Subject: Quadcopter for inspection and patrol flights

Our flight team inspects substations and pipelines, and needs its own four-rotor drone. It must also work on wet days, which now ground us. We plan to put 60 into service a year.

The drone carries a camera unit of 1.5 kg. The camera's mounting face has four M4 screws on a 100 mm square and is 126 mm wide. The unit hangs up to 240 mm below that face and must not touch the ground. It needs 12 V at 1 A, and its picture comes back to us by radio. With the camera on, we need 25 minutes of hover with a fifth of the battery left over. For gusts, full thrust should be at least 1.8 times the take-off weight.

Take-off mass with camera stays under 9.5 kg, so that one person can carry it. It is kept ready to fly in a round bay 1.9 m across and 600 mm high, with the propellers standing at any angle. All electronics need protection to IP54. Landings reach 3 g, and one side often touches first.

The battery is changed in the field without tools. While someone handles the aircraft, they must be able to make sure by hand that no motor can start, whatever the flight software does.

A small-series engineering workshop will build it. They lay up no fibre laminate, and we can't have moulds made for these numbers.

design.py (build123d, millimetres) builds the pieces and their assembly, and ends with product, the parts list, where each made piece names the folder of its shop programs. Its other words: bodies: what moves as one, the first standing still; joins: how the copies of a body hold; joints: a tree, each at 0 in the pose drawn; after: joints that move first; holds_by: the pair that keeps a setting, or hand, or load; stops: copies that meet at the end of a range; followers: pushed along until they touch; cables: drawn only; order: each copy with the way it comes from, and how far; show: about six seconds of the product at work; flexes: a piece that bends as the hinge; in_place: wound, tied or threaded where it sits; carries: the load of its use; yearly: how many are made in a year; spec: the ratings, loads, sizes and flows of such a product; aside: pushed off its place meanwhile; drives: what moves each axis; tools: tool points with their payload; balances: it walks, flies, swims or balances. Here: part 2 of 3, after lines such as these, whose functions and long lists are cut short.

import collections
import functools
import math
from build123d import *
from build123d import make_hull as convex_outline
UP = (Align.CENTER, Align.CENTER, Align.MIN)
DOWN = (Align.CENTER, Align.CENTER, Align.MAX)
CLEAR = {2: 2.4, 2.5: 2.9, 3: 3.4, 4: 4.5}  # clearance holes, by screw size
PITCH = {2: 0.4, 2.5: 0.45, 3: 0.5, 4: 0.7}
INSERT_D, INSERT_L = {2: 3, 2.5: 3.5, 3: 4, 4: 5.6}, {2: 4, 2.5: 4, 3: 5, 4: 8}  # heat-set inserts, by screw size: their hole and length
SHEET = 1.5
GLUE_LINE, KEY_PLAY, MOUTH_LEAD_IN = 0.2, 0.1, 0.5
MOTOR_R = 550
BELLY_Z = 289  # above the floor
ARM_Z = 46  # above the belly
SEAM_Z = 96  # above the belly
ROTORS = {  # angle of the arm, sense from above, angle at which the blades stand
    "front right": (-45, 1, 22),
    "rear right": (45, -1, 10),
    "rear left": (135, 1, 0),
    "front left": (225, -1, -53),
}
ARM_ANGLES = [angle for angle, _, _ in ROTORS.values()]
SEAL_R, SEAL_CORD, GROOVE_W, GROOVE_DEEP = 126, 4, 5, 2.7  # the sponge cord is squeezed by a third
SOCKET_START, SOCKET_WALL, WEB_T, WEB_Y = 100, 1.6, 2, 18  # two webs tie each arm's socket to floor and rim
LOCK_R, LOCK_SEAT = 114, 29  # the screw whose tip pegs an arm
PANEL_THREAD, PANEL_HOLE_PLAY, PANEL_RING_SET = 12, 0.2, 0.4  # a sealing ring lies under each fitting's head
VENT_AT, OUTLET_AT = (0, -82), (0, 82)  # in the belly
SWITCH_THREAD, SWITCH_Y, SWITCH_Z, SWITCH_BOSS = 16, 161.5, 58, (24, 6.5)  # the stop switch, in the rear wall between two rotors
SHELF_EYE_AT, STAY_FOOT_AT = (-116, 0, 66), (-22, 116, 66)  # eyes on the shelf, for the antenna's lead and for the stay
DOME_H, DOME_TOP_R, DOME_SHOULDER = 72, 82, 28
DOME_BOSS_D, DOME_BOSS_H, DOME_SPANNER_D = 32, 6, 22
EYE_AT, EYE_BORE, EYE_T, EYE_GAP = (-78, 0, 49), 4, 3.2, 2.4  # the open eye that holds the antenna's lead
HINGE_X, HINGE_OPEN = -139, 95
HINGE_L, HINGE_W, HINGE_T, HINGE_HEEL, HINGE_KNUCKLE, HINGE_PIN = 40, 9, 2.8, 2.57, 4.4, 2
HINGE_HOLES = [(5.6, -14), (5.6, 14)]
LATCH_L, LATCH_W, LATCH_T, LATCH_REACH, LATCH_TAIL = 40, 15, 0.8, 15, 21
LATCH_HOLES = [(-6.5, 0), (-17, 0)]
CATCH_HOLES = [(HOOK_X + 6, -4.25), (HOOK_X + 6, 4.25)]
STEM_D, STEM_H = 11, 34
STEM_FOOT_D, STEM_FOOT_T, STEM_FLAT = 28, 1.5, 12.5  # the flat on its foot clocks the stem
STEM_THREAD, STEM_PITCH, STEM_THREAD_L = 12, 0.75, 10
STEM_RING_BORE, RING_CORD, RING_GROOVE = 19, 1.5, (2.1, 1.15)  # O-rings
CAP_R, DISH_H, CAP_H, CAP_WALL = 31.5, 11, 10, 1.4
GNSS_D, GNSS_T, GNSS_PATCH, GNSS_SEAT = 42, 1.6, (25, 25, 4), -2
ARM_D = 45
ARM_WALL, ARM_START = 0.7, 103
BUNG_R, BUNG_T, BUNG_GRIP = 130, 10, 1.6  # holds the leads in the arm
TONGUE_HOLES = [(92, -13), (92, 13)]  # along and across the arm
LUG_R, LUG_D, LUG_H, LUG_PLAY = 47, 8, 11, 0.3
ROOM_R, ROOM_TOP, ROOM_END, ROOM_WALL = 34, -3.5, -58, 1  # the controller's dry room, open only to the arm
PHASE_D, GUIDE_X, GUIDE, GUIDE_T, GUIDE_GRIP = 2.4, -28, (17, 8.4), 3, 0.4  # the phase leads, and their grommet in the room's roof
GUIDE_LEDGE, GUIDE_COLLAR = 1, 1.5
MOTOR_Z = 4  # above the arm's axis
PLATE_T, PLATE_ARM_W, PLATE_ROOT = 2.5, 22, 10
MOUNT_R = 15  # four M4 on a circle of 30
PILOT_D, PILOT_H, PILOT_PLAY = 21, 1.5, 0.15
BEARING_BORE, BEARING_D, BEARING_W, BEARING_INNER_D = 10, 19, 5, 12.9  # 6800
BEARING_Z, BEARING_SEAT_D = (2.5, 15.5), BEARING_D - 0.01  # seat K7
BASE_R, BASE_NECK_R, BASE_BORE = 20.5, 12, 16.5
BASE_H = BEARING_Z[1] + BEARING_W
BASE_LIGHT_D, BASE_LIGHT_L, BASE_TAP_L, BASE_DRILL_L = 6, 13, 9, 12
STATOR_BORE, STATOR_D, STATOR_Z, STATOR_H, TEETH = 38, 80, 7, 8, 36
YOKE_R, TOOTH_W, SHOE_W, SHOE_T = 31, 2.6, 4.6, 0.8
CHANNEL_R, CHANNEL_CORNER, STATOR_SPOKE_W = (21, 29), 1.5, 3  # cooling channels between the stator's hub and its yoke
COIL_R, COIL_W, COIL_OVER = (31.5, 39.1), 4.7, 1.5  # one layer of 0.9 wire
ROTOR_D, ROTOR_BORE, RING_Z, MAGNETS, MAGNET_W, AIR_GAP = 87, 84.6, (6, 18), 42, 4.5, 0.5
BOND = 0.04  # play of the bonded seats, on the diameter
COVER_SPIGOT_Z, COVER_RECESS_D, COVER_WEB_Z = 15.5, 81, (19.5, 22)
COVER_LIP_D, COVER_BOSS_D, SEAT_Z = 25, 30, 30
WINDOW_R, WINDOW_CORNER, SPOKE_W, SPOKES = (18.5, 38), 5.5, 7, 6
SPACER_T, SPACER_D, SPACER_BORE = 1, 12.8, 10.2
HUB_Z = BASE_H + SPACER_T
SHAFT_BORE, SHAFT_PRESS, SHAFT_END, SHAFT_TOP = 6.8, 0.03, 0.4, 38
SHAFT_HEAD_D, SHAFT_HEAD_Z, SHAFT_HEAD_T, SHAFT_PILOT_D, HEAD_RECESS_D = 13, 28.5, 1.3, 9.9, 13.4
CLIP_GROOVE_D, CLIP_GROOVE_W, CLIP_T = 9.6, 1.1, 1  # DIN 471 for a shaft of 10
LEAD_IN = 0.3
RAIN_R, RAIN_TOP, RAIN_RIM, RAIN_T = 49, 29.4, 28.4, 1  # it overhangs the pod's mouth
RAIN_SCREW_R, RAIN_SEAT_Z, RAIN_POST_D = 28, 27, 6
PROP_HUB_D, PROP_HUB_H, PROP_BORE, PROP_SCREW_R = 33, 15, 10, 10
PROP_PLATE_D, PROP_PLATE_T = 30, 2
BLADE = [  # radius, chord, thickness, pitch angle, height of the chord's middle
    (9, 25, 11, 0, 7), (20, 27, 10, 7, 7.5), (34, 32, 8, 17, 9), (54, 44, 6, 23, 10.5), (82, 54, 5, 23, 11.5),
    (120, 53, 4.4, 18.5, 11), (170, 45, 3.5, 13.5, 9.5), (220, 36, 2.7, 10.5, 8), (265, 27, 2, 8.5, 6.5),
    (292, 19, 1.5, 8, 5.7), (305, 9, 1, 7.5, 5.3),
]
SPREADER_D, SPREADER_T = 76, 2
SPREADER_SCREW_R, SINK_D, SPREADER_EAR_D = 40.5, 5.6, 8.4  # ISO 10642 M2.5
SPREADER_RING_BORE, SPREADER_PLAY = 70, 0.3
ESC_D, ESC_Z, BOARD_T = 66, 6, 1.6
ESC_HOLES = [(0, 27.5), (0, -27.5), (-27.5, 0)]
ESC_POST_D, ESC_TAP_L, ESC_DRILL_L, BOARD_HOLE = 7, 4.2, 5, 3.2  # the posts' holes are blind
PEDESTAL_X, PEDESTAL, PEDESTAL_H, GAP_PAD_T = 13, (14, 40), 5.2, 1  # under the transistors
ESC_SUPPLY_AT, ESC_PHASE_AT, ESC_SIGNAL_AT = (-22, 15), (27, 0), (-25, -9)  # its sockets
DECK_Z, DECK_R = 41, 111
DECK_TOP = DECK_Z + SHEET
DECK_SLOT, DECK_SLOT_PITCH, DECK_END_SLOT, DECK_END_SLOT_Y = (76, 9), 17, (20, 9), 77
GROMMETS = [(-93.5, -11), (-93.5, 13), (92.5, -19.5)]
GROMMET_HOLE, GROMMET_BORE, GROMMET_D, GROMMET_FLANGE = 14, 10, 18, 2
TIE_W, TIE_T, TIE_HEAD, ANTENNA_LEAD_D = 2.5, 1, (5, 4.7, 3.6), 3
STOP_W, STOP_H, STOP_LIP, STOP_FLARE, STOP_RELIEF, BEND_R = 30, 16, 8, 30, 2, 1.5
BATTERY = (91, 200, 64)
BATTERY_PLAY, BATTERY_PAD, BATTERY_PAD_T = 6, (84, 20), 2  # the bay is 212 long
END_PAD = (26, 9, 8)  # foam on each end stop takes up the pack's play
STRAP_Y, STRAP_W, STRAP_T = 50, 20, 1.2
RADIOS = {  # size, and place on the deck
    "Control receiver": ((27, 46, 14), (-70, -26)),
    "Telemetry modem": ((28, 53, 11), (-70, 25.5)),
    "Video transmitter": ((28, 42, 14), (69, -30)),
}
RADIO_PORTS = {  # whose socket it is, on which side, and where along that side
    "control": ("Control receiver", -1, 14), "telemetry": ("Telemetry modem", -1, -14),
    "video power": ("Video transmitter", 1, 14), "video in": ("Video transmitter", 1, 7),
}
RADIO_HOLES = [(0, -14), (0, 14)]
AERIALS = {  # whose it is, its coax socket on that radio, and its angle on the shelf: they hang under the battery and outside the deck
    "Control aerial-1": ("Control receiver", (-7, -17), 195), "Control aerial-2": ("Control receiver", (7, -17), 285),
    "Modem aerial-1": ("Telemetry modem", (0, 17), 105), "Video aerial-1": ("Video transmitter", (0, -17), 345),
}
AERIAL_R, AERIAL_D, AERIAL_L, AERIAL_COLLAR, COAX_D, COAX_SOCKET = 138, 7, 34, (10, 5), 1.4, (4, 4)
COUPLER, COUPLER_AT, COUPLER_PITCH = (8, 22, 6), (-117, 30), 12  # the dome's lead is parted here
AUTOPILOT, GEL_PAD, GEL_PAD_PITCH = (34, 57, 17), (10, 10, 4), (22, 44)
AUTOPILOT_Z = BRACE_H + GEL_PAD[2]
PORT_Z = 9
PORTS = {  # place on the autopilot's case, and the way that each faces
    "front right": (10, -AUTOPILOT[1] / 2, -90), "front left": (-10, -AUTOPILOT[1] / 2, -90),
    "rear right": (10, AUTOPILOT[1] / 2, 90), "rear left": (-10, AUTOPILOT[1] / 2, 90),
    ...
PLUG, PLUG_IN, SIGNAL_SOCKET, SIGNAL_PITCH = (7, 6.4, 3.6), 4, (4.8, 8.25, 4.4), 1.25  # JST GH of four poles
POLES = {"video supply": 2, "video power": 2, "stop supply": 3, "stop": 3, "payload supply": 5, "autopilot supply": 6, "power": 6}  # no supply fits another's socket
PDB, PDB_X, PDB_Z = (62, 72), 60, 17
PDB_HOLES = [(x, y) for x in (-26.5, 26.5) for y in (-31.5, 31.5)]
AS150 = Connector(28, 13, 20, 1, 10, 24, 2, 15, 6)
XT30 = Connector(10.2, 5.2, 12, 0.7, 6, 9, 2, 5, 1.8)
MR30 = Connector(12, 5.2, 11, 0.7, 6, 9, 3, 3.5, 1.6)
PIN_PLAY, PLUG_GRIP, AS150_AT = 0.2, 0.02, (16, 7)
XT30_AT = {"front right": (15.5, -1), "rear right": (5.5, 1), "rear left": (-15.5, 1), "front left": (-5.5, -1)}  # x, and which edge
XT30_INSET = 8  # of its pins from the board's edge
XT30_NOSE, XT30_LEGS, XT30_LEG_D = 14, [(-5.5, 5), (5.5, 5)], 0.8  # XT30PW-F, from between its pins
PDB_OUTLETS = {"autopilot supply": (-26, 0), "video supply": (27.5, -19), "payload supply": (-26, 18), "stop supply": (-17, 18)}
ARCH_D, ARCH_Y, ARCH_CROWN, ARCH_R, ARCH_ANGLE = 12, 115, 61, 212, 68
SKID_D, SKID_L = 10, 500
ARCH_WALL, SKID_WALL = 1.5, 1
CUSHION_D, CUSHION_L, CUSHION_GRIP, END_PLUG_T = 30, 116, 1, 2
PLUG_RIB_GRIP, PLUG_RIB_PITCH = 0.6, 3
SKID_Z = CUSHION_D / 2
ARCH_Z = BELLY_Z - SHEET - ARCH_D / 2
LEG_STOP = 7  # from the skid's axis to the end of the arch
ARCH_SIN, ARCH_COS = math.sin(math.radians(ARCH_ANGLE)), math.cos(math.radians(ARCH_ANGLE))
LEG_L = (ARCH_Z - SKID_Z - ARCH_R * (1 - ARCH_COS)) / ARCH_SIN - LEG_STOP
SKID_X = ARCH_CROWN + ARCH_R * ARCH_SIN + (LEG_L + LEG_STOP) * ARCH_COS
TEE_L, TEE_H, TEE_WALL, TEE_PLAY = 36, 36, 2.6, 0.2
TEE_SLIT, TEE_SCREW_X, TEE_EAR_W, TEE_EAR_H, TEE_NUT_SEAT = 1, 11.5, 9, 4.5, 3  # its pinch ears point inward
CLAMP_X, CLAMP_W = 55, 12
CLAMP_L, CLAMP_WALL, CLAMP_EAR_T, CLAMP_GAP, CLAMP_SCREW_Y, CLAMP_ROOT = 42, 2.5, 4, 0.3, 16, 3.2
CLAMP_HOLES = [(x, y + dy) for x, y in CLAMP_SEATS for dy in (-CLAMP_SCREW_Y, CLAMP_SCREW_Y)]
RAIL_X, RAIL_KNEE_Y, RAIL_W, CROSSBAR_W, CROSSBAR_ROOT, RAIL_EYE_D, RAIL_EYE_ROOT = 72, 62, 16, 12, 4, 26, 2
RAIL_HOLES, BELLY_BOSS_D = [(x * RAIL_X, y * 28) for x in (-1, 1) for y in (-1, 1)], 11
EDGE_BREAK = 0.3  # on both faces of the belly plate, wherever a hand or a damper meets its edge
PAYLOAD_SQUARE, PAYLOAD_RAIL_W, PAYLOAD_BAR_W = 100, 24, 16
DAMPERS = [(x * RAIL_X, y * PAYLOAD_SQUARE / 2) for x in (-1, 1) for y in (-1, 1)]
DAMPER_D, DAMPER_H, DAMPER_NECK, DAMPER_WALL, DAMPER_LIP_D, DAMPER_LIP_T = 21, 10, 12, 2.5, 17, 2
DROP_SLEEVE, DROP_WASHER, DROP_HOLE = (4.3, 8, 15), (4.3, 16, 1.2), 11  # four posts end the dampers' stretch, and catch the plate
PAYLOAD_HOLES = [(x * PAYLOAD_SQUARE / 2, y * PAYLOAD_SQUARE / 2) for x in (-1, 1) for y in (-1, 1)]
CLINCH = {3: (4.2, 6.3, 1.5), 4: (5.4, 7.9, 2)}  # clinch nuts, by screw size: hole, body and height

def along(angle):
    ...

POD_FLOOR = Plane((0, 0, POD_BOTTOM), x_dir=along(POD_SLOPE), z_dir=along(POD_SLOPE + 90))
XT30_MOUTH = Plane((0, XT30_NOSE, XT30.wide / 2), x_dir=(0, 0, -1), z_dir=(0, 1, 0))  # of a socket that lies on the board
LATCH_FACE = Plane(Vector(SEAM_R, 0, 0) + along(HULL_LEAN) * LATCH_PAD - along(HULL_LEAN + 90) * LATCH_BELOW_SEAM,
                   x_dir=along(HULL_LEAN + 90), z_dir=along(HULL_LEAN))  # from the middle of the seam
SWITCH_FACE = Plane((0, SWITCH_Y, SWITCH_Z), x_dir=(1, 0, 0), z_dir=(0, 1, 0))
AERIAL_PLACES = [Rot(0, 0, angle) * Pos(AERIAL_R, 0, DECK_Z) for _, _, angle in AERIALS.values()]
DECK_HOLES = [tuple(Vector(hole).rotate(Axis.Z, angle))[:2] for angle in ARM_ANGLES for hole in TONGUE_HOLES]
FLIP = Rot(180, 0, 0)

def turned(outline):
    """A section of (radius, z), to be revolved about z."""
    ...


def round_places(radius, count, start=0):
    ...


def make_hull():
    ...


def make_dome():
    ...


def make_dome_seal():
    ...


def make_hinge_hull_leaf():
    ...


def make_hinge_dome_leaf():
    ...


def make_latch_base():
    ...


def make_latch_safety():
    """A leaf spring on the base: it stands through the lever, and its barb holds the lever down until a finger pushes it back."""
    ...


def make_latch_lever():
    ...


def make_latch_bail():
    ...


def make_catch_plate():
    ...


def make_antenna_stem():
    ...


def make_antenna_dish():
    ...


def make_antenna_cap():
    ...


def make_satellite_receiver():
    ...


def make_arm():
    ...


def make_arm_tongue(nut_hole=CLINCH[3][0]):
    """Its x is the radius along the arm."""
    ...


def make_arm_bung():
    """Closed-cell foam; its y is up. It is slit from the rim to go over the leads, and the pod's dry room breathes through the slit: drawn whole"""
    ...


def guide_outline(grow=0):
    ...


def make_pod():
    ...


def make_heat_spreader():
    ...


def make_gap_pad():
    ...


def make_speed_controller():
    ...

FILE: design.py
def make_motor_plate():
    """A cross: between its arms the air rises to the coils."""
    with BuildPart() as plate:
        with BuildSketch() as outline:
            with PolarLocations(0, 4, 45):
                Polygon((0, -PLATE_ARM_W / 2), (LUG_R, -LUG_D / 2), (LUG_R, LUG_D / 2), (0, PLATE_ARM_W / 2), align=None)
            fillet([v for v in outline.vertices() if math.hypot(v.X, v.Y) < BASE_R], PLATE_ROOT)
            with PolarLocations(LUG_R, 4, 45):
                Circle(LUG_D / 2)
            Circle((PILOT_D + PILOT_PLAY) / 2, mode=Mode.SUBTRACT)
            with PolarLocations(MOUNT_R, 4, 45):
                Circle(CLEAR[4] / 2, mode=Mode.SUBTRACT)
            with PolarLocations(LUG_R, 4, 45):
                Circle(CLEAR[3] / 2, mode=Mode.SUBTRACT)
        extrude(amount=PLATE_T)
    return plate.part


# ---------------------------------------------------------------- motor and propeller

BASE_LIGHT_HOLES = round_places(MOUNT_R, 4, -15) + round_places(MOUNT_R, 4, 15)


def make_motor_base():
    seat, column, pilot, c = BEARING_SEAT_D / 2, (STATOR_BORE - BOND) / 2, PILOT_D / 2, LEAD_IN
    low, high = BEARING_Z[0] + BEARING_W, BEARING_Z[1]
    with BuildPart() as base:
        revolve(turned([(seat + c, -PILOT_H), (pilot - c, -PILOT_H), (pilot, c - PILOT_H), (pilot, 0), (BASE_R, 0), (BASE_R, STATOR_Z), (column, STATOR_Z),
                        (column, high - c), (column - c, high), (BASE_NECK_R, high), (BASE_NECK_R, BASE_H), (seat + c, BASE_H), (seat, BASE_H - c),
                        (seat, high), (BASE_BORE / 2, high), (BASE_BORE / 2, low), (seat, low), (seat, c - PILOT_H)]), Axis.Z)
        with Locations(*BASE_LIGHT_HOLES):  # every hole opens downward, and holds no water
            Cylinder(BASE_LIGHT_D / 2, BASE_LIGHT_L, align=UP, mode=Mode.SUBTRACT)
        with PolarLocations(MOUNT_R, 4, 45):
            Cylinder(4 / 2, BASE_TAP_L, align=UP, mode=Mode.SUBTRACT)  # M4
            Cylinder((4 - PITCH[4]) / 2, BASE_DRILL_L, align=UP, mode=Mode.SUBTRACT)
    return base.part


def make_lead_grommet():
    """Seals the phase leads into the dry room, and keeps their pull off the coils. It is slit to go over them: drawn whole"""
    with BuildPart() as grommet:
        with BuildSketch():
            add(guide_outline(GUIDE_GRIP / 2))
            with GridLocations(0, MR30.pitch, 1, MR30.pins):
                Circle(PHASE_D / 2, mode=Mode.SUBTRACT)
        extrude(amount=GUIDE_T)
    return grommet.part


def make_stator_core():
    with BuildPart() as core:
        with BuildSketch():
            Circle(YOKE_R)
            with PolarLocations(STATOR_D / 2, TEETH):
                Rectangle(STATOR_D / 2 - YOKE_R + 1, TOOTH_W, align=(Align.MAX, Align.CENTER))
                Rectangle(SHOE_T, SHOE_W, align=(Align.MAX, Align.CENTER))
            Circle(STATOR_D / 2 - 0.01, mode=Mode.INTERSECT)
            Circle(STATOR_BORE / 2, mode=Mode.SUBTRACT)
        extrude(amount=STATOR_H)
        with BuildSketch() as channels:
            Circle(CHANNEL_R[1])
            Circle(CHANNEL_R[0], mode=Mode.SUBTRACT)
            with PolarLocations(0, SPOKES):
                Rectangle(YOKE_R, STATOR_SPOKE_W, align=(Align.MIN, Align.CENTER), mode=Mode.SUBTRACT)
            fillet(channels.vertices(), CHANNEL_CORNER)
        extrude(amount=STATOR_H, mode=Mode.SUBTRACT)
    return core.part


def make_stator_windings():
    with BuildPart() as windings:
        with BuildSketch(*[Plane(Rot(0, 0, 360 * k / TEETH) * Plane.YZ.offset(COIL_R[0]).location) for k in range(TEETH)]):
            with Locations((0, STATOR_H / 2)):
                RectangleRounded(COIL_W, STATOR_H + 2 * COIL_OVER, COIL_OVER)
                Rectangle(TOOTH_W, STATOR_H, mode=Mode.SUBTRACT)
        extrude(amount=COIL_R[1] - COIL_R[0])
        with BuildSketch(Plane.XY.offset(-0.5)):  # the wires from coil to coil
            Circle(COIL_R[0] + 1)
            Circle(COIL_R[0] - 1, mode=Mode.SUBTRACT)
        extrude(amount=0.5 - COIL_OVER)
    return windings.part


def make_magnet_ring():
    with BuildPart() as ring:
        with BuildSketch(Plane.XY.offset(STATOR_Z)):
            with PolarLocations(STATOR_D / 2, MAGNETS):
                Rectangle(ROTOR_D - STATOR_D, MAGNET_W)
            Circle((ROTOR_D + ROTOR_BORE) / 4, mode=Mode.INTERSECT)
            Circle(STATOR_D / 2 + AIR_GAP, mode=Mode.SUBTRACT)
        extrude(amount=STATOR_H)
        with BuildSketch(Plane.XY.offset(RING_Z[0])):
            Circle(ROTOR_D / 2)
            Circle(ROTOR_BORE / 2, mode=Mode.SUBTRACT)
        extrude(amount=RING_Z[1] - RING_Z[0])
    return ring.part


def cover_window():
    """The window between the spokes at 0 and 60 degrees."""
    with BuildSketch(mode=Mode.PRIVATE) as window:
        Circle(WINDOW_R[1])
        Circle(WINDOW_R[0], mode=Mode.SUBTRACT)
        with Locations((0, SPOKE_W / 2)):
            Rectangle(2 * ROTOR_D, ROTOR_D, align=(Align.CENTER, Align.MIN), mode=Mode.INTERSECT)
        with Locations(Rot(0, 0, 360 / SPOKES) * Pos(0, -SPOKE_W / 2)):
            Rectangle(2 * ROTOR_D, ROTOR_D, align=(Align.CENTER, Align.MAX), mode=Mode.INTERSECT)
        fillet(window.vertices(), WINDOW_CORNER)
    return window.sketch


def make_rotor_cover():
    bore, spigot, rim, c = BEARING_BORE / 2, (ROTOR_BORE - BOND) / 2, ROTOR_D / 2, LEAD_IN
    under, top = COVER_WEB_Z
    with BuildPart() as cover:
        revolve(turned([(bore, HUB_Z), (COVER_LIP_D / 2, HUB_Z), (COVER_LIP_D / 2, under), (COVER_RECESS_D / 2, under), (COVER_RECESS_D / 2, COVER_SPIGOT_Z),
                        (spigot - c, COVER_SPIGOT_Z), (spigot, COVER_SPIGOT_Z + c), (spigot, RING_Z[1]), (rim, RING_Z[1]), (rim, top),
                        (COVER_BOSS_D / 2, top), (COVER_BOSS_D / 2, SEAT_Z - c), (COVER_BOSS_D / 2 - c, SEAT_Z), (HEAD_RECESS_D / 2, SEAT_Z),
                        (HEAD_RECESS_D / 2, SHAFT_HEAD_Z), (bore + c, SHAFT_HEAD_Z), (bore, SHAFT_HEAD_Z - c)]), Axis.Z)
        with BuildSketch(Plane.XY.offset(under)):
            with PolarLocations(0, SPOKES):
                add(cover_window())
        extrude(amount=top - under, mode=Mode.SUBTRACT)
        with PolarLocations(PROP_SCREW_R, 4, 45):
            Hole(3 / 2, SEAT_Z)  # M3
        with PolarLocations(RAIN_SCREW_R, 3):
            Hole(2 / 2, SEAT_Z)  # M2
    return cover.part


def make_rotor_shaft():
    r, bore, c = BEARING_BORE / 2, SHAFT_BORE / 2, LEAD_IN
    groove, press, head = BEARING_Z[0] - CLIP_GROOVE_W, r + SHAFT_PRESS / 2, SHAFT_HEAD_Z + SHAFT_HEAD_T
    with BuildPart() as shaft:
        revolve(turned([(bore, SHAFT_END), (r - c, SHAFT_END), (r, SHAFT_END + c), (r, groove), (CLIP_GROOVE_D / 2, groove), (CLIP_GROOVE_D / 2, BEARING_Z[0]),
                        (r, BEARING_Z[0]), (r, HUB_Z), (press, HUB_Z + c), (press, SHAFT_HEAD_Z), (SHAFT_HEAD_D / 2, SHAFT_HEAD_Z), (SHAFT_HEAD_D / 2, head),
                        (SHAFT_PILOT_D / 2, head), (SHAFT_PILOT_D / 2, SHAFT_TOP - 2 * c), (SHAFT_PILOT_D / 2 - 2 * c, SHAFT_TOP), (bore, SHAFT_TOP)]), Axis.Z)
    return shaft.part


def plain_ring(bore, outside, high):
    with BuildPart(mode=Mode.PRIVATE) as ring:
        Cylinder(outside / 2, high, align=UP)
        Hole(bore / 2)
    return ring.part


def make_rotor_spacer():
    return plain_ring(SPACER_BORE, SPACER_D, SPACER_T)


def make_bearing_inner_ring():
    return plain_ring(BEARING_BORE, BEARING_INNER_D, BEARING_W)


def make_bearing_outer_ring():
    seal, shoulder, outside = BEARING_INNER_D / 2 + 0.1, BASE_BORE / 2 - 0.2, BEARING_D / 2
    with BuildPart() as ring:
        revolve(turned([(seal, 0.3), (shoulder, 0.3), (shoulder, 0), (outside, 0), (outside, BEARING_W), (shoulder, BEARING_W),
                        (shoulder, BEARING_W - 0.3), (seal, BEARING_W - 0.3)]), Axis.Z)
    return ring.part


def make_circlip():
    inner, gap, lug = CLIP_GROOVE_D / 2, 2.4, 3
    with BuildPart() as clip:
        with BuildSketch():
            with Locations((0, 0.35)):
                Circle(inner + 1.45)
            Rectangle(gap + 2 * lug, 2 * inner, align=(Align.CENTER, Align.MAX))
            Circle(inner + lug, mode=Mode.INTERSECT)
            Circle(inner, mode=Mode.SUBTRACT)
            Rectangle(gap, 2 * inner, align=(Align.CENTER, Align.MAX), mode=Mode.SUBTRACT)
            with Locations((0, -inner - 1)), GridLocations(gap + lug, 0, 2, 1):
                Circle(0.75, mode=Mode.SUBTRACT)
        extrude(amount=CLIP_T)
    return clip.part


def make_rain_cover():
    inner, outer = COVER_BOSS_D / 2 + 0.2, RAIN_R

    def under(drop):
        with BuildSketch(Plane.XZ) as section:
            with BuildLine():
                TangentArc((inner, RAIN_TOP - drop), (outer, RAIN_RIM - drop), tangent=(1, 0))
                Polyline((outer, RAIN_RIM - drop), (outer, COVER_WEB_Z[1]), (inner, COVER_WEB_Z[1]), (inner, RAIN_TOP - drop))
            make_face()
        return section.sketch

    with BuildPart() as cover:
        revolve(under(0), Axis.Z)
        with BuildPart(mode=Mode.SUBTRACT):  # between its vanes it flings the air that has passed the stator out over the pod's top
            revolve(under(RAIN_T), Axis.Z)
            with BuildSketch():
                Circle(inner + RAIN_T)
                with PolarLocations(0, 2 * SPOKES):
                    Rectangle(ROTOR_D, RAIN_T, align=(Align.MIN, Align.CENTER))
                with PolarLocations(RAIN_SCREW_R, 3):
                    Circle(RAIN_POST_D / 2)
                Circle(ROTOR_D / 2, mode=Mode.INTERSECT)
            extrude(amount=SEAT_Z, mode=Mode.SUBTRACT)
        with Locations((0, 0, SEAT_Z)), PolarLocations(RAIN_SCREW_R, 3):
            CounterBoreHole(CLEAR[2] / 2, 2.1, SEAT_Z - RAIN_SEAT_Z)
    return cover.part


def blade_section(radius, chord, thick, angle, height, sense):
    """A cambered aerofoil across the blade; its nose points the way that the blade moves."""
    points = []
    for k in range(17):
        t = 2 * math.pi * k / 16
        s = (1 + math.cos(t)) / 2  # 1 at the trailing edge, 0 at the nose
        root = max(0, 1 - radius / 50)
        half = thick / 2 * math.sin(t) * (1 - (1 - root) * 0.6 * (2 * s - 1)) / (1 + 0.14 * (1 - root))
        camber = 0.16 * chord * s * (1 - s) * (1 - root)
        y, z = chord * (0.45 - s), camber + half + 0.2 * (1 - k / 8)
        a = math.radians(angle)
        points.append(Vector(radius, sense * (y * math.cos(a) - z * math.sin(a)), height + y * math.sin(a) + z * math.cos(a)))
    return Wire([Edge.make_spline(points, parameters=list(range(17))), Edge.make_line(points[-1], points[0])])


def propeller(sense):
    blade = Solid.make_loft([blade_section(*row, sense) for row in BLADE])
    with BuildPart(mode=Mode.PRIVATE) as prop:
        Cylinder(PROP_HUB_D / 2, PROP_HUB_H, align=UP)
        with PolarLocations(0, 2):
            add(blade)
        Hole(PROP_BORE / 2, PROP_HUB_H)
        with PolarLocations(PROP_SCREW_R, 4, 45):
            Hole(3.2 / 2, PROP_HUB_H)
    return prop.part


def make_propeller_ccw():
    return propeller(1)


def make_propeller_cw():
    return propeller(-1)


def make_propeller_plate():
    with BuildPart() as plate:
        Cylinder(PROP_PLATE_D / 2, PROP_PLATE_T, align=UP)
        with PolarLocations(PROP_SCREW_R, 4, 45):
            Hole(CLEAR[3] / 2)
    return plate.part


# ---------------------------------------------------------------- landing gear and payload mount

def make_arch():
    knee = Vector(ARCH_CROWN + ARCH_R * ARCH_SIN, 0, -ARCH_R * (1 - ARCH_COS))
    foot = knee + along(-ARCH_ANGLE) * LEG_L
    with BuildPart() as arch:
        with BuildLine() as path:
            Line((-ARCH_CROWN, 0, 0), (ARCH_CROWN, 0, 0))
            for side in (-1, 1):
                TangentArc((side * ARCH_CROWN, 0, 0), (side * knee.X, 0, knee.Z), tangent=(side, 0, 0))
                Line((side * knee.X, 0, knee.Z), (side * foot.X, 0, foot.Z))
        with BuildSketch(Plane(foot, z_dir=along(-ARCH_ANGLE))):
            Circle(ARCH_D / 2)
            Circle(ARCH_D / 2 - ARCH_WALL, mode=Mode.SUBTRACT)
        sweep(path=path.wire())
    return arch.part


def clamp_outline():
    """The saddle across the tube, whose axis is the origin; y points away from the belly plate."""
    foot, r = CLAMP_GAP - ARCH_D / 2, ARCH_D / 2
    with BuildSketch(mode=Mode.PRIVATE) as outline:
        Circle(r + CLAMP_WALL)
        with Locations((0, foot)):
            Rectangle(2 * (r + CLAMP_WALL), -foot, align=(Align.CENTER, Align.MIN))
            Rectangle(CLAMP_L, CLAMP_EAR_T, align=(Align.CENTER, Align.MIN))
            Rectangle(CLAMP_L, ARCH_D, align=(Align.CENTER, Align.MAX), mode=Mode.SUBTRACT)
        Circle(r, mode=Mode.SUBTRACT)
        Rectangle(ARCH_D, ARCH_D, align=(Align.CENTER, Align.MAX), mode=Mode.SUBTRACT)
        for side in (-1, 1):  # roots of the ears
            centre = (side * math.sqrt((r + CLAMP_WALL + CLAMP_ROOT) ** 2 - (foot + CLAMP_EAR_T + CLAMP_ROOT) ** 2), foot + CLAMP_EAR_T + CLAMP_ROOT)
            touch = Vector(centre) * ((r + CLAMP_WALL) / (r + CLAMP_WALL + CLAMP_ROOT))
            Polygon(*[(touch.X, touch.Y), (side * (r + 1), foot + 1), (centre[0], foot + 1), centre][::side], align=None)
            with Locations(centre):
                Circle(CLAMP_ROOT, mode=Mode.SUBTRACT)
    return outline.sketch


def make_arch_clamp():
    with BuildPart() as clamp:
        with BuildSketch():
            add(clamp_outline())
        extrude(amount=CLAMP_W / 2, both=True)
        with Locations(*[Location((x, 0, 0), (90, 0, 0)) for x in (-CLAMP_SCREW_Y, CLAMP_SCREW_Y)]):
            Hole(CLEAR[4] / 2)
    return clamp.part


def make_skid():
    with BuildPart() as skid:
        Cylinder(SKID_D / 2, SKID_L)
        Hole(SKID_D / 2 - SKID_WALL)
    return skid.part


def make_skid_cushion():
    return plain_ring(SKID_D - CUSHION_GRIP, CUSHION_D, CUSHION_L)


def make_skid_plug():
    with BuildPart() as plug:
        Cylinder(SKID_D / 2, END_PLUG_T, align=UP)
        fillet(plug.edges().sort_by(Axis.Z)[-1], 1)
        bore = SKID_D / 2 - SKID_WALL
        Cylinder(bore - PLUG_RIB_GRIP, 3 * PLUG_RIB_PITCH, align=DOWN)
        with Locations(*[(0, 0, -k * PLUG_RIB_PITCH) for k in (1, 2, 3)]):  # barbed ribs
            Cone(bore - PLUG_RIB_GRIP / 2, bore + PLUG_RIB_GRIP / 2, PLUG_RIB_PITCH / 2, align=UP)
    return plug.part


def make_tee():
    """The skid runs along y and is pinched; the leg is bonded in along z."""
    leg, skid, c = (ARCH_D + GLUE_LINE) / 2, (SKID_D + TEE_PLAY) / 2, MOUTH_LEAD_IN
    with BuildPart() as tee:
        Cylinder(SKID_D / 2 + TEE_WALL, TEE_L, rotation=(90, 0, 0))
        Cylinder(leg + TEE_WALL - 0.4, TEE_H, align=UP)
        Sphere(leg + TEE_WALL - 0.4)
        chamfer(tee.edges().group_by(Axis.Z)[-1], 0.6)
        with BuildSketch():
            with Locations((TEE_SCREW_X / 2, 0)):
                SlotCenterToCenter(TEE_SCREW_X, TEE_EAR_W)
        extrude(amount=TEE_EAR_H, both=True)
        Cylinder(skid, TEE_L, rotation=(90, 0, 0), mode=Mode.SUBTRACT)
        with Locations(*[Location((0, side * TEE_L / 2, 0), (-90 * side, 0, 0)) for side in (-1, 1)]):
            Cone(skid - c, skid + c, 2 * c, align=DOWN, mode=Mode.SUBTRACT)
        with Locations((0, 0, TEE_H)):
            Cone(leg - c, leg + c, 2 * c, align=DOWN, mode=Mode.SUBTRACT)
        Box(TEE_L, TEE_L, TEE_SLIT, align=(Align.MIN, Align.CENTER, Align.CENTER), mode=Mode.SUBTRACT)
        with Locations((0, 0, LEG_STOP)):
            Cylinder(leg, TEE_H, align=UP, mode=Mode.SUBTRACT)
        with Locations((TEE_SCREW_X, 0, 0)):
            Hole(CLEAR[3] / 2)
        with BuildSketch(Plane.XY.offset(-TEE_NUT_SEAT)):
            with Locations((TEE_SCREW_X, 0)):
                RegularPolygon(5.8 / 2, 6, major_radius=False)
        extrude(amount=-TEE_EAR_H, mode=Mode.SUBTRACT)
    return tee.part


def belly_outline():
    """Two rails, which bow out round the payload, and a crossbar over each arch."""
    rail = [(CLAMP_X, ARCH_Y + CLAMP_SCREW_Y), (CLAMP_X, ARCH_Y - CLAMP_SCREW_Y), (RAIL_X, RAIL_KNEE_Y)]
    with BuildSketch(mode=Mode.PRIVATE) as outline:
        with BuildLine():
            FilletPolyline(*rail, *[(x, -y) for x, y in rail[::-1]], radius=RAIL_W)
            offset(amount=RAIL_W / 2)
        make_face()
        mirror(about=Plane.YZ)
        with GridLocations(0, 2 * ARCH_Y, 1, 2):
            Rectangle(2 * CLAMP_X, CROSSBAR_W)
        fillet(outline.vertices().filter_by(lambda v: math.isclose(abs(abs(v.Y) - ARCH_Y), CROSSBAR_W / 2)), CROSSBAR_ROOT)
        with Locations(*DAMPERS):
            Circle(RAIL_EYE_D / 2)
        fillet(outline.vertices().filter_by(lambda v: any(math.isclose(math.dist((v.X, v.Y), at), RAIL_EYE_D / 2, abs_tol=0.01) for at in DAMPERS)), RAIL_EYE_ROOT)
        with Locations(*DAMPERS):
            Circle(DAMPER_NECK / 2, mode=Mode.SUBTRACT)
    return outline.sketch


def make_belly_plate(edge_break=EDGE_BREAK):
    with BuildPart() as plate:
        extrude(belly_outline(), SHEET)
        if edge_break:
            chamfer(plate.faces().filter_by(Plane.XY).edges(), edge_break)
        with Locations(*CLAMP_HOLES, *RAIL_HOLES):
            Hole(CLEAR[4] / 2)
    return plate.part


def make_payload_plate(nut_hole=CLINCH[4][0]):
    with BuildPart() as plate:
        with BuildSketch():
            Rectangle(2 * RAIL_X, PAYLOAD_SQUARE + PAYLOAD_BAR_W)
            with GridLocations(2 * RAIL_X, 0, 2, 1):
                SlotCenterToCenter(PAYLOAD_SQUARE, PAYLOAD_RAIL_W, rotation=90)
            RectangleRounded(2 * RAIL_X - PAYLOAD_RAIL_W, PAYLOAD_SQUARE - PAYLOAD_BAR_W, 10, mode=Mode.SUBTRACT)
            with Locations(*PAYLOAD_HOLES):
                Circle(nut_hole / 2, mode=Mode.SUBTRACT)
            with Locations(*RAIL_HOLES):
                Circle(DROP_HOLE / 2, mode=Mode.SUBTRACT)
            with Locations(*DAMPERS):
                Circle(DAMPER_NECK / 2, mode=Mode.SUBTRACT)
        extrude(amount=SHEET)
    return plate.part


def make_damper():
    neck, lip, end = DAMPER_NECK / 2, DAMPER_LIP_D / 2, DAMPER_H / 2
    with BuildPart() as damper:
        with BuildSketch(Plane.XZ):
            with BuildLine():
                ThreePointArc((lip, -end), (DAMPER_D / 2, 0), (lip, end))
                for side in (-1, 1):
                    Polyline((lip, side * end), (neck, side * end), (neck, side * (end + SHEET)), (lip, side * (end + SHEET)),
                             (lip - 1, side * (end + SHEET + DAMPER_LIP_T)), (neck - DAMPER_WALL, side * (end + SHEET + DAMPER_LIP_T)), (neck - DAMPER_WALL, side * (end - 1)))
                ThreePointArc((neck - DAMPER_WALL, 1 - end), (DAMPER_D / 2 - DAMPER_WALL, 0), (neck - DAMPER_WALL, end - 1))
            make_face()
        revolve(axis=Axis.Z)
    return damper.part


# ---------------------------------------------------------------- deck, supply and avionics

STOP_Y = BATTERY[1] / 2 + BATTERY_PLAY - BEND_R  # where the bend of an end stop starts
STRAP_X = BATTERY[0] / 2 + STRAP_T / 2


def deck_outline():
    """The flat of the deck, without its two end stops."""
    with BuildSketch(mode=Mode.PRIVATE) as deck:
        Circle(DECK_R)
        with PolarLocations(SOCKET_START - 2, 4, 45):  # notches for the arm sockets
            RectangleRounded(ARM_D, ARM_D + 9, 3, align=(Align.MIN, Align.CENTER), mode=Mode.SUBTRACT)
        with PolarLocations(STOP_Y, 2, 90):
            Rectangle(ARM_D, STOP_W + STOP_RELIEF, align=(Align.MIN, Align.CENTER), mode=Mode.SUBTRACT)
            with Locations((-2 * STOP_RELIEF, 0)), GridLocations(0, STOP_W + STOP_RELIEF, 1, 2):
                SlotOverall(ARM_D, STOP_RELIEF, align=(Align.MIN, Align.CENTER), mode=Mode.SUBTRACT)
        with GridLocations(DECK_SLOT_PITCH, 0, 5, 1):
            SlotOverall(*DECK_SLOT, rotation=90, mode=Mode.SUBTRACT)
        with GridLocations(DECK_SLOT_PITCH, 2 * DECK_END_SLOT_Y, 5, 2):
            SlotOverall(*DECK_END_SLOT, rotation=90, mode=Mode.SUBTRACT)
        with GridLocations(2 * STRAP_X, 2 * STRAP_Y, 2, 2):
            RectangleRounded(4, STRAP_W + 3, 1.5, mode=Mode.SUBTRACT)
        with Locations(*GROMMETS):
            Circle(GROMMET_HOLE / 2, mode=Mode.SUBTRACT)
        with Locations((PDB_X + AS150_AT[0], AS150_AT[1])):
            RectangleRounded(AS150.wide + 5, AS150.long + 5, 3, mode=Mode.SUBTRACT)
        with Locations(*DECK_HOLES, *[(x + dx, y + dy) for _, (x, y) in RADIOS.values() for dx, dy in RADIO_HOLES]):
            Circle(CLEAR[3] / 2, mode=Mode.SUBTRACT)
    return deck.sketch


def make_deck():
    wall = STOP_Y + BEND_R + SHEET / 2
    with BuildPart() as stop:  # its flared lip leads the pack in
        with BuildSketch(Plane.YZ):
            with BuildLine():
                lip = Vector(wall, STOP_H) + Vector(0, STOP_LIP).rotate(Axis.Z, -STOP_FLARE)
                FilletPolyline((STOP_Y - 1, SHEET / 2), (wall, SHEET / 2), (wall, STOP_H), lip, radius=BEND_R + SHEET / 2)
            trace(line_width=SHEET)
        extrude(amount=STOP_W / 2, both=True)
        fillet([e for e in stop.edges() if abs(e.length - SHEET) < 0.01 and e.center().Z > lip.Y - 0.1], 3)
    with BuildPart() as deck:
        extrude(deck_outline(), SHEET)
        with PolarLocations(0, 2):
            add(stop.part)
    return deck.part


def make_deck_grommet():
    with BuildPart() as grommet:
        with Locations((0, 0, GROMMET_FLANGE / 2), (0, 0, -SHEET - GROMMET_FLANGE / 2)):
            Cylinder(GROMMET_D / 2, GROMMET_FLANGE)
        fillet(grommet.edges().filter_by(GeomType.CIRCLE), 0.4 * GROMMET_FLANGE)
        Cylinder(GROMMET_HOLE / 2, SHEET, align=DOWN)
        Hole(GROMMET_BORE / 2)
    return grommet.part


def make_cable_tie():
    """Drawn tight round the antenna's lead, which runs along y, as a stop behind each of its two eyes."""
    r, (long, _, high) = ANTENNA_LEAD_D / 2, TIE_HEAD
    with BuildPart() as tie:
        with Locations((-r - TIE_T / 2, 0, -r - high / 2)):
            Box(*TIE_HEAD)
            fillet(tie.edges().filter_by(Axis.Z), long / 5)
            fillet(tie.faces().sort_by(Axis.Z)[0].edges(), TIE_T / 3)
            Box(2 * TIE_T, TIE_W + 0.6, high, mode=Mode.SUBTRACT)
            Box(TIE_T, TIE_W, high)  # the tail, cut flush
        with BuildSketch(Plane.XZ):
            Circle(r + TIE_T)
            Rectangle(r + TIE_T, r + TIE_T, align=(Align.MAX, Align.MAX))
            Circle(r, mode=Mode.SUBTRACT)
            Rectangle(r, r, align=(Align.MAX, Align.MAX), mode=Mode.SUBTRACT)
        extrude(amount=TIE_W / 2, both=True)
    return tie.part


def make_battery_pad():
    with BuildPart() as pad:
        with BuildSketch():
            RectangleRounded(*BATTERY_PAD, 3)
        extrude(amount=BATTERY_PAD_T)
    return pad.part


def make_end_pad():
    with BuildPart() as pad:
        with BuildSketch():
            RectangleRounded(*END_PAD[:2], 3)
        extrude(amount=END_PAD[2])
    return pad.part


def make_battery():
    with BuildPart() as battery:
        Box(*BATTERY, align=UP)
        fillet(battery.edges(), 4)
    return battery.part


def make_battery_strap():
    low, high = -BATTERY_PAD_T - SHEET, BATTERY[2]
    with BuildPart() as strap:
        with BuildSketch(Plane.XZ):
            with Locations((0, (low + high) / 2)):
                Rectangle(BATTERY[0] + 2 * STRAP_T, high - low + 2 * STRAP_T)
        extrude(amount=STRAP_W / 2, both=True)
        fillet(strap.edges().filter_by(Axis.Y).group_by(Axis.Z)[-1], 4 + STRAP_T)
        fillet(strap.edges().filter_by(Axis.Y).group_by(Axis.Z)[0], 1 + STRAP_T)
        with BuildPart(mode=Mode.SUBTRACT) as room:
            with Locations((0, 0, low)):
                Box(BATTERY[0], 2 * STRAP_W, high - low, align=UP)
            fillet(room.edges().filter_by(Axis.Y).group_by(Axis.Z)[-1], 4)
            fillet(room.edges().filter_by(Axis.Y).group_by(Axis.Z)[0], 1)
        with Locations((0, 0, high + STRAP_T)):  # the end that is folded back on itself
            Box(BATTERY[0] / 2, STRAP_W, STRAP_T, align=UP)
    return strap.part


def port_place(x, y, facing, z=PORT_Z):
    """A signal socket's mouth; its x points out of the case."""
    return Pos(x, y, z) * Rot(0, 0, facing)


def make_signal_plug(poles=4, grip=PLUG_GRIP):
    with BuildPart() as plug:
        with Locations((-PLUG_IN, 0, 0)):
            Box(PLUG[0], PLUG[1] + (poles - 4) * SIGNAL_PITCH + grip, PLUG[2] + grip, align=(Align.MIN, Align.CENTER, Align.CENTER))
        chamfer(plug.edges().filter_by(Axis.X).group_by(Axis.Z)[-1], 0.8)  # keyed
    return plug.part


def make_signal_socket(poles=4):
    deep, wide, high = SIGNAL_SOCKET
    with BuildPart() as socket:
        Box(deep, wide + (poles - 4) * SIGNAL_PITCH, high, align=(Align.MAX, Align.CENTER, Align.CENTER))
        add(make_signal_plug(poles, grip=0), mode=Mode.SUBTRACT)
    return socket.part


def cased_unit(size, ports):
    with BuildPart(mode=Mode.PRIVATE) as case:
        with BuildSketch():
            RectangleRounded(size[0], size[1], 2.5)
        extrude(amount=size[2])
        chamfer(case.edges().group_by(Axis.Z)[-1], 1)
        for name, place in ports.items():
            add(place * make_signal_plug(POLES.get(name, 4), grip=0), mode=Mode.SUBTRACT)
    return case.part


AUTOPILOT_PORTS = {name: port_place(*port) for name, port in PORTS.items()}

COUPLER_PORTS = {name: Pos(0, side * COUPLER_PITCH / 2, COUPLER[2]) * Rot(0, -90, 0) for name, side in (("antenna", -1), ("antenna extension", 1))}


def make_autopilot():
    return cased_unit(AUTOPILOT, AUTOPILOT_PORTS)


def make_antenna_coupler():
    return cased_unit(COUPLER, COUPLER_PORTS)


def make_gel_pad():
    with BuildPart() as pad:
        Box(*GEL_PAD, align=UP)
    return pad.part


def radio_ports(name):
    wide, _, high = RADIOS[name][0]
    return {port: port_place(side * wide / 2, y, 90 - 90 * side, high - 4) for port, (owner, side, y) in RADIO_PORTS.items() if owner == name}


def radio(name):
    size = RADIOS[name][0]
    with BuildPart(mode=Mode.PRIVATE) as unit:
        add(cased_unit(size, radio_ports(name)))
        with Locations(*[(*at, size[2]) for owner, at, _ in AERIALS.values() if owner == name]):  # coax sockets, drawn with their plugs
            Cylinder(COAX_SOCKET[0] / 2, COAX_SOCKET[1], align=UP)
        with Locations(*RADIO_HOLES):
            Cylinder(3 / 2, 6, align=UP, mode=Mode.SUBTRACT)  # M3
    return unit.part


def make_control_receiver():
    return radio("Control receiver")


def make_telemetry_modem():
    return radio("Telemetry modem")


def make_video_transmitter():
    return radio("Video transmitter")


def make_aerial():
    with BuildPart() as aerial:
        Cylinder(AERIAL_D / 2, AERIAL_L, align=DOWN)
        fillet(aerial.edges().sort_by(Axis.Z)[0], AERIAL_D / 3)
        Cylinder(AERIAL_COLLAR[0] / 2, AERIAL_COLLAR[1], align=UP)
    return aerial.part


def xt30_place(name):
    """Between the pins of a pod's socket on the distribution board; its mouth faces +y."""
    x, edge = XT30_AT[name]
    return Pos(x, edge * (PDB[1] / 2 - XT30_INSET), BOARD_T) * Rot(0, 0, 90 - 90 * edge)


def make_distribution_board():
    with BuildPart() as board:
        with BuildSketch():
            RectangleRounded(*PDB, 3)
            with Locations(*PDB_HOLES):
                Circle(BOARD_HOLE / 2, mode=Mode.SUBTRACT)
            with Locations(AS150_AT), GridLocations(0, AS150.pitch, 1, 2):
                Circle((AS150.pin + PIN_PLAY) / 2, mode=Mode.SUBTRACT)
            with Locations(*[Pos(0, 0, -BOARD_T) * xt30_place(name) for name in XT30_AT]):
                with GridLocations(XT30.pitch, 0, 2, 1):
                    Circle((XT30.pin + PIN_PLAY) / 2, mode=Mode.SUBTRACT)
                with Locations(*XT30_LEGS):
                    Circle((XT30_LEG_D + PIN_PLAY) / 2, mode=Mode.SUBTRACT)
        extrude(amount=BOARD_T)
    return board.part


def keyed_outline(kind, inset=0):
    """The section of a power connector, its pins along y: two corners are cut off, so that it goes in one way only."""
    with BuildSketch(mode=Mode.PRIVATE) as outline:
        Rectangle(kind.wide - 2 * inset, kind.long - 2 * inset)
        chamfer(outline.vertices().group_by(Axis.Y)[0], (kind.wide - 2 * inset) / 3.5)
    return outline.sketch


def socket_shell(kind, mouth):
    with BuildPart(mode=Mode.PRIVATE) as shell:
        for inset, deep, mode in ((0, kind.high, Mode.ADD), (kind.wall, kind.reach, Mode.SUBTRACT)):
            with BuildSketch(mouth):
                add(keyed_outline(kind, inset))
            extrude(amount=-deep, mode=mode)
    return shell.part


def make_upright_socket(kind):
    with BuildPart() as socket:
        add(socket_shell(kind, Plane.XY.offset(kind.high)))
        with GridLocations(0, kind.pitch, 1, kind.pins):
            Cylinder(kind.pin / 2, BOARD_T + 1.5, align=DOWN)
    return socket.part


def make_pod_socket():
    with BuildPart() as socket:
        add(socket_shell(XT30._replace(high=XT30_NOSE + 2), XT30_MOUTH))
        with Locations((0, 0, XT30.wide / 2)), Locations(*XT30_LEGS):  # two legs anchor it
            Box(2 * XT30_LEG_D, 2 * XT30_LEG_D, XT30_LEG_D)
            Cylinder(XT30_LEG_D / 2, XT30.wide / 2 + BOARD_T + 1, align=DOWN)
        with Locations((0, 0, 1)), GridLocations(XT30.pitch, 0, 2, 1):
            Cylinder(XT30.pin / 2, BOARD_T + 2.5, align=DOWN)
    return socket.part


def make_power_plug(kind):
    """Its origin is the middle of the socket's mouth."""
    with BuildPart() as plug:
        for inset, amount in ((0, kind.grip), (kind.wall - PLUG_GRIP / 2, -kind.reach)):
            with BuildSketch():
                add(keyed_outline(kind, inset))
            extrude(amount=amount)
    return plug.part


SWITCH_HEAD, SWITCH_THREAD_L, SWITCH_DEPTH, SWITCH_TAB_L, SWITCH_TAB_R = (18, 2), 15, 26, 7, 4
BUTTON_D, BUTTON_H, BUTTON_TRAVEL, LIGHT_RING_D = 12, 2.8, 2.5, 14.4
PANEL_HEAD_H, OUTLET_DEPTH, OUTLET_PIN_R, OUTLET_POLES = 1.5, 14, 2.8, 8


def make_switch_body():
    head_d, head_h = SWITCH_HEAD
    with BuildPart() as body:
        Cylinder(head_d / 2, head_h, align=UP)
        chamfer(body.edges().sort_by(Axis.Z)[-1], 0.8)
        Cylinder(SWITCH_THREAD / 2, SWITCH_THREAD_L, align=DOWN)
        Cylinder(SWITCH_THREAD / 2 - 1, SWITCH_DEPTH, align=DOWN)
        with PolarLocations(SWITCH_TAB_R, 4):  # two tabs for the contact, two for the lamp
            Box(0.5, 2.8, SWITCH_DEPTH + SWITCH_TAB_L, align=DOWN)
        with Locations((0, 0, head_h)):
            Cylinder(LIGHT_RING_D / 2, 0.5, mode=Mode.SUBTRACT)
            Cylinder(BUTTON_D / 2 + 0.1, 2 * (BUTTON_H + BUTTON_TRAVEL - 0.3), mode=Mode.SUBTRACT)
    return body.part


def make_switch_button():
    with BuildPart() as button:
        with Locations((0, 0, SWITCH_HEAD[1] + 0.3)):
            Cylinder(BUTTON_D / 2, BUTTON_H, align=DOWN)
        fillet(button.edges().sort_by(Axis.Z)[-1], 0.25)
    return button.part


def make_membrane_vent():
    with BuildPart() as vent:
        with BuildSketch():
            RegularPolygon(17 / 2, 6, major_radius=False)
        extrude(amount=2)
        Cylinder(8, 5.5, align=UP)
        fillet(vent.edges().sort_by(Axis.Z)[-1], 1.5)
        Cylinder(PANEL_THREAD / 2, 8, align=DOWN)
        with Locations((0, 0, 2)):
            Cylinder(3.5, 10, align=DOWN, mode=Mode.SUBTRACT)
        with Locations((0, 0, 3)), PolarLocations(8, 6):
            Box(3, 3, 1, mode=Mode.SUBTRACT)
    return vent.part


def make_payload_socket():
    with BuildPart() as socket:
        Cylinder(7.5, PANEL_HEAD_H, align=UP)
        Cylinder(PANEL_THREAD / 2, 7, align=UP)
        Cylinder(PANEL_THREAD / 2, OUTLET_DEPTH - 4, align=DOWN)
        with Locations((0, 0, PANEL_HEAD_H)):
            add(plain_ring(8, 9.5, 7), mode=Mode.SUBTRACT)
        with PolarLocations(OUTLET_PIN_R, OUTLET_POLES):  # the live contacts are sunk
            Cylinder(0.45, 7, align=UP, mode=Mode.SUBTRACT)
            Cylinder(0.6, OUTLET_DEPTH, align=DOWN)
    return socket.part


# ---------------------------------------------------------------- standard parts

def screw(size, length, head, key):
    """A screw with that outline of its head, (radius, z) from the shank up, and a socket for that key."""
    r, top = size / 2, head[-1][1]
    with BuildPart(mode=Mode.PRIVATE) as part:
        revolve(turned([(0, -length), (0.76 * r, -length), (r, 0.24 * r - length), *head, (0, top)]), Axis.Z)
        with BuildSketch(Plane.XY.offset(top)):
            RegularPolygon(key / 2, 6, major_radius=False)
        extrude(amount=-0.35 * size, mode=Mode.SUBTRACT)
    return part.part


def make_button_screw(size, length):  # ISO 7380
    r, h = 0.95 * size, 0.55 * size
    return screw(size, length, [(size / 2, 0), (r, 0), (r, 0.15 * h), (0.91 * r, 0.4 * h), (0.7 * r, 0.76 * h), (0.45 * r, h)], {3: 2, 4: 2.5}[size])


def make_cap_screw(size, length):  # ISO 4762
    r = {2: 1.9, 3: 2.75}[size]
    return screw(size, length, [(size / 2, 0), (r, 0), (r, 0.9 * size), (r - 0.1 * size, size)], {2: 1.5, 3: 2.5}[size])


def make_countersunk_screw(size, length):  # ISO 10642
    return screw(size, length, [(size / 2, -0.62 * size), (1.12 * size, 0)], {2: 1.3, 2.5: 1.5}[size])


def make_pan_screw(size, length, head_d, head_h):  # ISO 7045
    r = head_d / 2
    with BuildPart() as part:
        revolve(turned([(0, -length), (0.38 * size, -length), (size / 2, 0.12 * size - length), (size / 2, 0), (r, 0), (r, 0.45 * head_h),
                        (0.85 * r, 0.8 * head_h), (0.58 * r, head_h), (0, head_h)]), Axis.Z)
        with Locations((0, 0, head_h)), PolarLocations(0, 2, 0, 180):
            Box(r, 0.6, head_h / 2, align=DOWN, mode=Mode.SUBTRACT)
    return part.part


def make_nut(size, flats, high):
    with BuildPart() as nut:
        with BuildSketch():
            RegularPolygon(flats / 2, 6, major_radius=False)
            Circle(size / 2, mode=Mode.SUBTRACT)
        extrude(amount=high)
    return nut.part


def make_lock_nut():  # ISO 10511 M3
    with BuildPart() as nut:
        Cylinder(5.2 / 2, 4, align=UP)
        chamfer(nut.edges().sort_by(Axis.Z)[-1], 0.4)
        add(make_nut(3, 5.5, 2.4))
        Hole(3 / 2)
    return nut.part


def make_insert(size):
    with BuildPart() as insert:
        Cylinder(INSERT_D[size] / 2, INSERT_L[size], align=DOWN)
        Hole(size / 2)
    return insert.part


def make_clinch_nut(size):
    hole, body, high = CLINCH[size]
    with BuildPart() as nut:
        Cylinder(body / 2, high, align=UP)
        Cylinder(hole / 2, 0.9, align=DOWN)
        Hole(size / 2)
    return nut.part


def make_o_ring(bore):
    with BuildPart() as ring:
        Torus((bore + RING_CORD) / 2, RING_CORD / 2)
    return ring.part


# ---------------------------------------------------------------- places

def each(places, *steps):
    """Every place, taken on by every step."""
    return [place * (step if isinstance(step, Location) else Pos(*step)) for place in places for step in steps]


def copies(piece, places):
    return [place * piece for place in places]


def lifted(places, z, turn=Rot(0, 0, 0)):
    return [Pos(x, y, z) * turn for x, y in places]


def with_poles(places, count):
    return {name: place for name, place in places.items() if POLES.get(name, 4) == count}


HULL = Pos(0, 0, BELLY_Z)
SEAM = HULL * Pos(0, 0, SEAM_Z)
CROWN = SEAM * Pos(0, 0, DOME_H)
MUSHROOM = CROWN * Pos(0, 0, STEM_H + DISH_H)
HINGE = SEAM * Pos(HINGE_X, 0, 0)
LATCH = SEAM * LATCH_FACE.location
ARMS = [HULL * Rot(0, 0, angle) * Pos(0, 0, ARM_Z) for angle in ARM_ANGLES]
PODS = each(ARMS, (MOTOR_R, 0, 0))
POD_FLOORS = each(PODS, POD_FLOOR.location)
MOTORS = each(PODS, (0, 0, MOTOR_Z))
BELLS = [motor * Rot(0, 0, blades - angle) for motor, (angle, _, blades) in zip(MOTORS, ROTORS.values())]
HUBS = each(BELLS, (0, 0, SEAT_Z))
BEARINGS = each(MOTORS, *[(0, 0, z) for z in BEARING_Z])
LUGS, SPREADER_HOLES = round_places(LUG_R, 4, 45), round_places(SPREADER_SCREW_R, 4, 45)
SKIDS = [Pos(side * SKID_X, 0, SKID_Z) for side in (-1, 1)]
SKID_ENDS = each(SKIDS, *[Pos(0, side * SKID_L / 2, 0) * Rot(-90 * side, 0, 0) for side in (-1, 1)])
TEES = [skid * Pos(0, y, 0) * Rot(0, 0, turn) * Rot(0, 90 - ARCH_ANGLE, 0) for skid, turn in zip(SKIDS, (0, 180)) for y in (-ARCH_Y, ARCH_Y)]
CLAMPS = [Plane((x, y, ARCH_Z), x_dir=(0, 1, 0), z_dir=(-1, 0, 0)).location for x in (-CLAMP_X, CLAMP_X) for y in (-ARCH_Y, ARCH_Y)]
PILOT = HULL * Pos(0, 0, AUTOPILOT_Z)
BOARD = HULL * Pos(PDB_X, 0, PDB_Z)
BATTERY_SOCKET = BOARD * Pos(*AS150_AT, BOARD_T)
BATTERY_PLUG = BATTERY_SOCKET * Pos(0, 0, AS150.high)
XT30_PLACES = [BOARD * xt30_place(name) for name in ROTORS]
POD_PLUGS = each(XT30_PLACES, XT30_MOUTH.location)
ESC_TOPS = each(POD_FLOORS, (0, 0, ESC_Z + BOARD_T))
SUPPLY_PLUGS, PHASE_PLUGS = each(ESC_TOPS, (*ESC_SUPPLY_AT, XT30.high)), each(ESC_TOPS, (*ESC_PHASE_AT, MR30.high))
STANDING = Pos(0, 0, SIGNAL_SOCKET[0]) * Rot(0, -90, 0)
SOCKET_PLACES = {**{name: BOARD * Pos(*at, BOARD_T) * STANDING for name, at in PDB_OUTLETS.items()},
                 **{f"{name} controller": top * Pos(*ESC_SIGNAL_AT) * STANDING for name, top in zip(ROTORS, ESC_TOPS)}}
RADIO_PLACES = {name: HULL * Pos(*at, DECK_TOP) for name, (_, at) in RADIOS.items()}
AERIAL_SEATS = dict(zip(AERIALS, each([HULL], *AERIAL_PLACES)))
COUPLER_PLACE = HULL * Pos(*COUPLER_AT, DECK_Z)
PLUG_PLACES = {**{name: PILOT * port for name, port in AUTOPILOT_PORTS.items()}, **{name: COUPLER_PLACE * port for name, port in COUPLER_PORTS.items()},
               **{name: at * port for owner, at in RADIO_PLACES.items() for name, port in radio_ports(owner).items()}, **SOCKET_PLACES}
PANEL_PLACES, SWITCH_SEAT = each([HULL], *lifted([VENT_AT, OUTLET_AT], 0, FLIP)), HULL * SWITCH_FACE.location
VENT, OUTLET, SWITCH = each([*PANEL_PLACES, SWITCH_SEAT], (0, 0, PANEL_RING_SET))
TONGUES = each(ARMS, (0, 0, DECK_Z - SHEET - ARM_Z))
LOCKS = each(ARMS, (LOCK_R, 0, LOCK_SEAT))
DROP_POSTS = each([HULL], *lifted(RAIL_HOLES, -SHEET, FLIP))
TIES = each([SEAM * Pos(*EYE_AT) * Rot(0, 0, -90), HULL * Pos(*SHELF_EYE_AT)], (0, (EYE_T + TIE_HEAD[0]) / 2, 0))
END_STOPS = each([HULL, HULL * Rot(0, 0, 180)], Pos(0, STOP_Y + BEND_R, DECK_Z + STOP_H - BEND_R - END_PAD[1] / 2) * Rot(90, 0, 0))
STRAP_PLACES = [(0, -STRAP_Y), (0, STRAP_Y)]
SENSES = [sense for _, sense, _ in ROTORS.values()]

if __name__ == "__main__":
    assembly = Compound(children=[
        HULL * make_hull(),  # Hull-1
        SEAM * make_dome(),  # Dome-1
        SEAM * Pos(0, 0, SEAL_CORD / 2 - GROOVE_DEEP) * make_dome_seal(),  # Dome seal-1
        HINGE * make_hinge_hull_leaf(),  # Hinge hull leaf-1
        HINGE * make_hinge_dome_leaf(),  # Hinge dome leaf-1
        *copies(make_insert(2), each([HINGE, HINGE * FLIP], *lifted(HINGE_HOLES, -HINGE_T))),  # Hinge insert
        *copies(make_countersunk_screw(2, 6), each([HINGE, HINGE * FLIP], *lifted(HINGE_HOLES, 0))),  # Hinge screw
        LATCH * make_latch_base(),  # Latch base-1
        LATCH * make_latch_safety(),  # Latch safety-1
        LATCH * make_latch_lever(),  # Latch lever-1
        LATCH * make_latch_bail(),  # Latch bail-1
        LATCH * make_catch_plate(),  # Catch plate-1
        *copies(make_insert(2.5), each([LATCH], *lifted(LATCH_HOLES + CATCH_HOLES, 0))),  # Latch insert
        *copies(make_pan_screw(2.5, 5, 5, 2.1), each([LATCH], *lifted(LATCH_HOLES + CATCH_HOLES, LATCH_T))),  # Latch screw
        CROWN * make_antenna_stem(),  # Antenna stem-1
        CROWN * Pos(0, 0, RING_CORD / 2 - STEM_FOOT_T - RING_GROOVE[1]) * make_o_ring(STEM_RING_BORE),  # Stem O-ring-1
        CROWN * Pos(0, 0, -DOME_BOSS_H) * FLIP * make_nut(STEM_THREAD, 14, 3),  # Stem nut-1
        MUSHROOM * make_antenna_dish(),  # Antenna dish-1
        MUSHROOM * make_antenna_cap(),  # Antenna cap-1
        MUSHROOM * Pos(0, 0, GNSS_SEAT) * make_satellite_receiver(),  # Satellite receiver-1
        *copies(make_arm(), each(ARMS, (ARM_START, 0, 0))),  # Arm
        *copies(make_arm_tongue(), TONGUES),  # Arm tongue
        *copies(make_clinch_nut(3), each(TONGUES, *lifted(TONGUE_HOLES, 0, FLIP))),  # Deck nut
        *copies(make_arm_bung(), each(ARMS, Plane.YZ.offset(BUNG_R).location)),  # Arm bung
        *copies(make_insert(3), LOCKS),  # Arm lock insert
        *copies(make_button_screw(3, 8), LOCKS),  # Arm lock screw
        *copies(make_pod(), PODS),  # Pod
        *copies(make_insert(3), each(MOTORS, *lifted(LUGS, -PLATE_T))),  # Lug insert
        *copies(make_motor_plate(), each(MOTORS, (0, 0, -PLATE_T))),  # Motor plate
        *copies(make_button_screw(3, 8), each(MOTORS, *lifted(LUGS, 0))),  # Lug screw
        *copies(make_motor_base(), MOTORS),  # Motor base
        *copies(make_button_screw(4, 10), each(MOTORS, *lifted(round_places(MOUNT_R, 4, 45), -PLATE_T, FLIP))),  # Motor screw
        *copies(make_lead_grommet(), each(PODS, (GUIDE_X, 0, ROOM_TOP + GUIDE_COLLAR))),  # Lead grommet
        *copies(make_bearing_outer_ring(), BEARINGS),  # Bearing outer ring
        *copies(make_bearing_inner_ring(), BEARINGS),  # Bearing inner ring
        *copies(make_stator_core(), each(MOTORS, (0, 0, STATOR_Z))),  # Stator core
        *copies(make_stator_windings(), each(MOTORS, (0, 0, STATOR_Z))),  # Stator windings
        *copies(make_magnet_ring(), BELLS),  # Magnet ring
        *copies(make_rotor_cover(), BELLS),  # Rotor cover
        *copies(make_rotor_shaft(), BELLS),  # Rotor shaft
        *copies(make_rotor_spacer(), each(BELLS, (0, 0, BASE_H))),  # Rotor spacer
        *copies(make_circlip(), each(BELLS, (0, 0, BEARING_Z[0] - CLIP_T))),  # Circlip
        *copies(make_rain_cover(), BELLS),  # Rain cover
        *copies(make_cap_screw(2, 8), each(BELLS, *lifted(round_places(RAIN_SCREW_R, 3), RAIN_SEAT_Z))),  # Rain cover screw
        *copies(make_propeller_ccw(), [hub for hub, sense in zip(HUBS, SENSES) if sense > 0]),  # Propeller CCW
        *copies(make_propeller_cw(), [hub for hub, sense in zip(HUBS, SENSES) if sense < 0]),  # Propeller CW
        *copies(make_propeller_plate(), each(HUBS, (0, 0, PROP_HUB_H))),  # Propeller plate
        *copies(make_button_screw(3, 25), each(HUBS, *lifted(round_places(PROP_SCREW_R, 4, 45), PROP_HUB_H + PROP_PLATE_T))),  # Propeller screw
        *copies(make_heat_spreader(), POD_FLOORS),  # Heat spreader
        *copies(make_o_ring(SPREADER_RING_BORE), each(POD_FLOORS, (0, 0, SPREADER_T + RING_GROOVE[1] - RING_CORD / 2))),  # Spreader O-ring
        *copies(make_gap_pad(), each(POD_FLOORS, (PEDESTAL_X, 0, PEDESTAL_H))),  # Gap pad
        *copies(make_speed_controller(), each(POD_FLOORS, (0, 0, ESC_Z))),  # Speed controller
        *copies(make_button_screw(3, 5), each(POD_FLOORS, *lifted(ESC_HOLES, ESC_Z + BOARD_T))),  # Controller screw
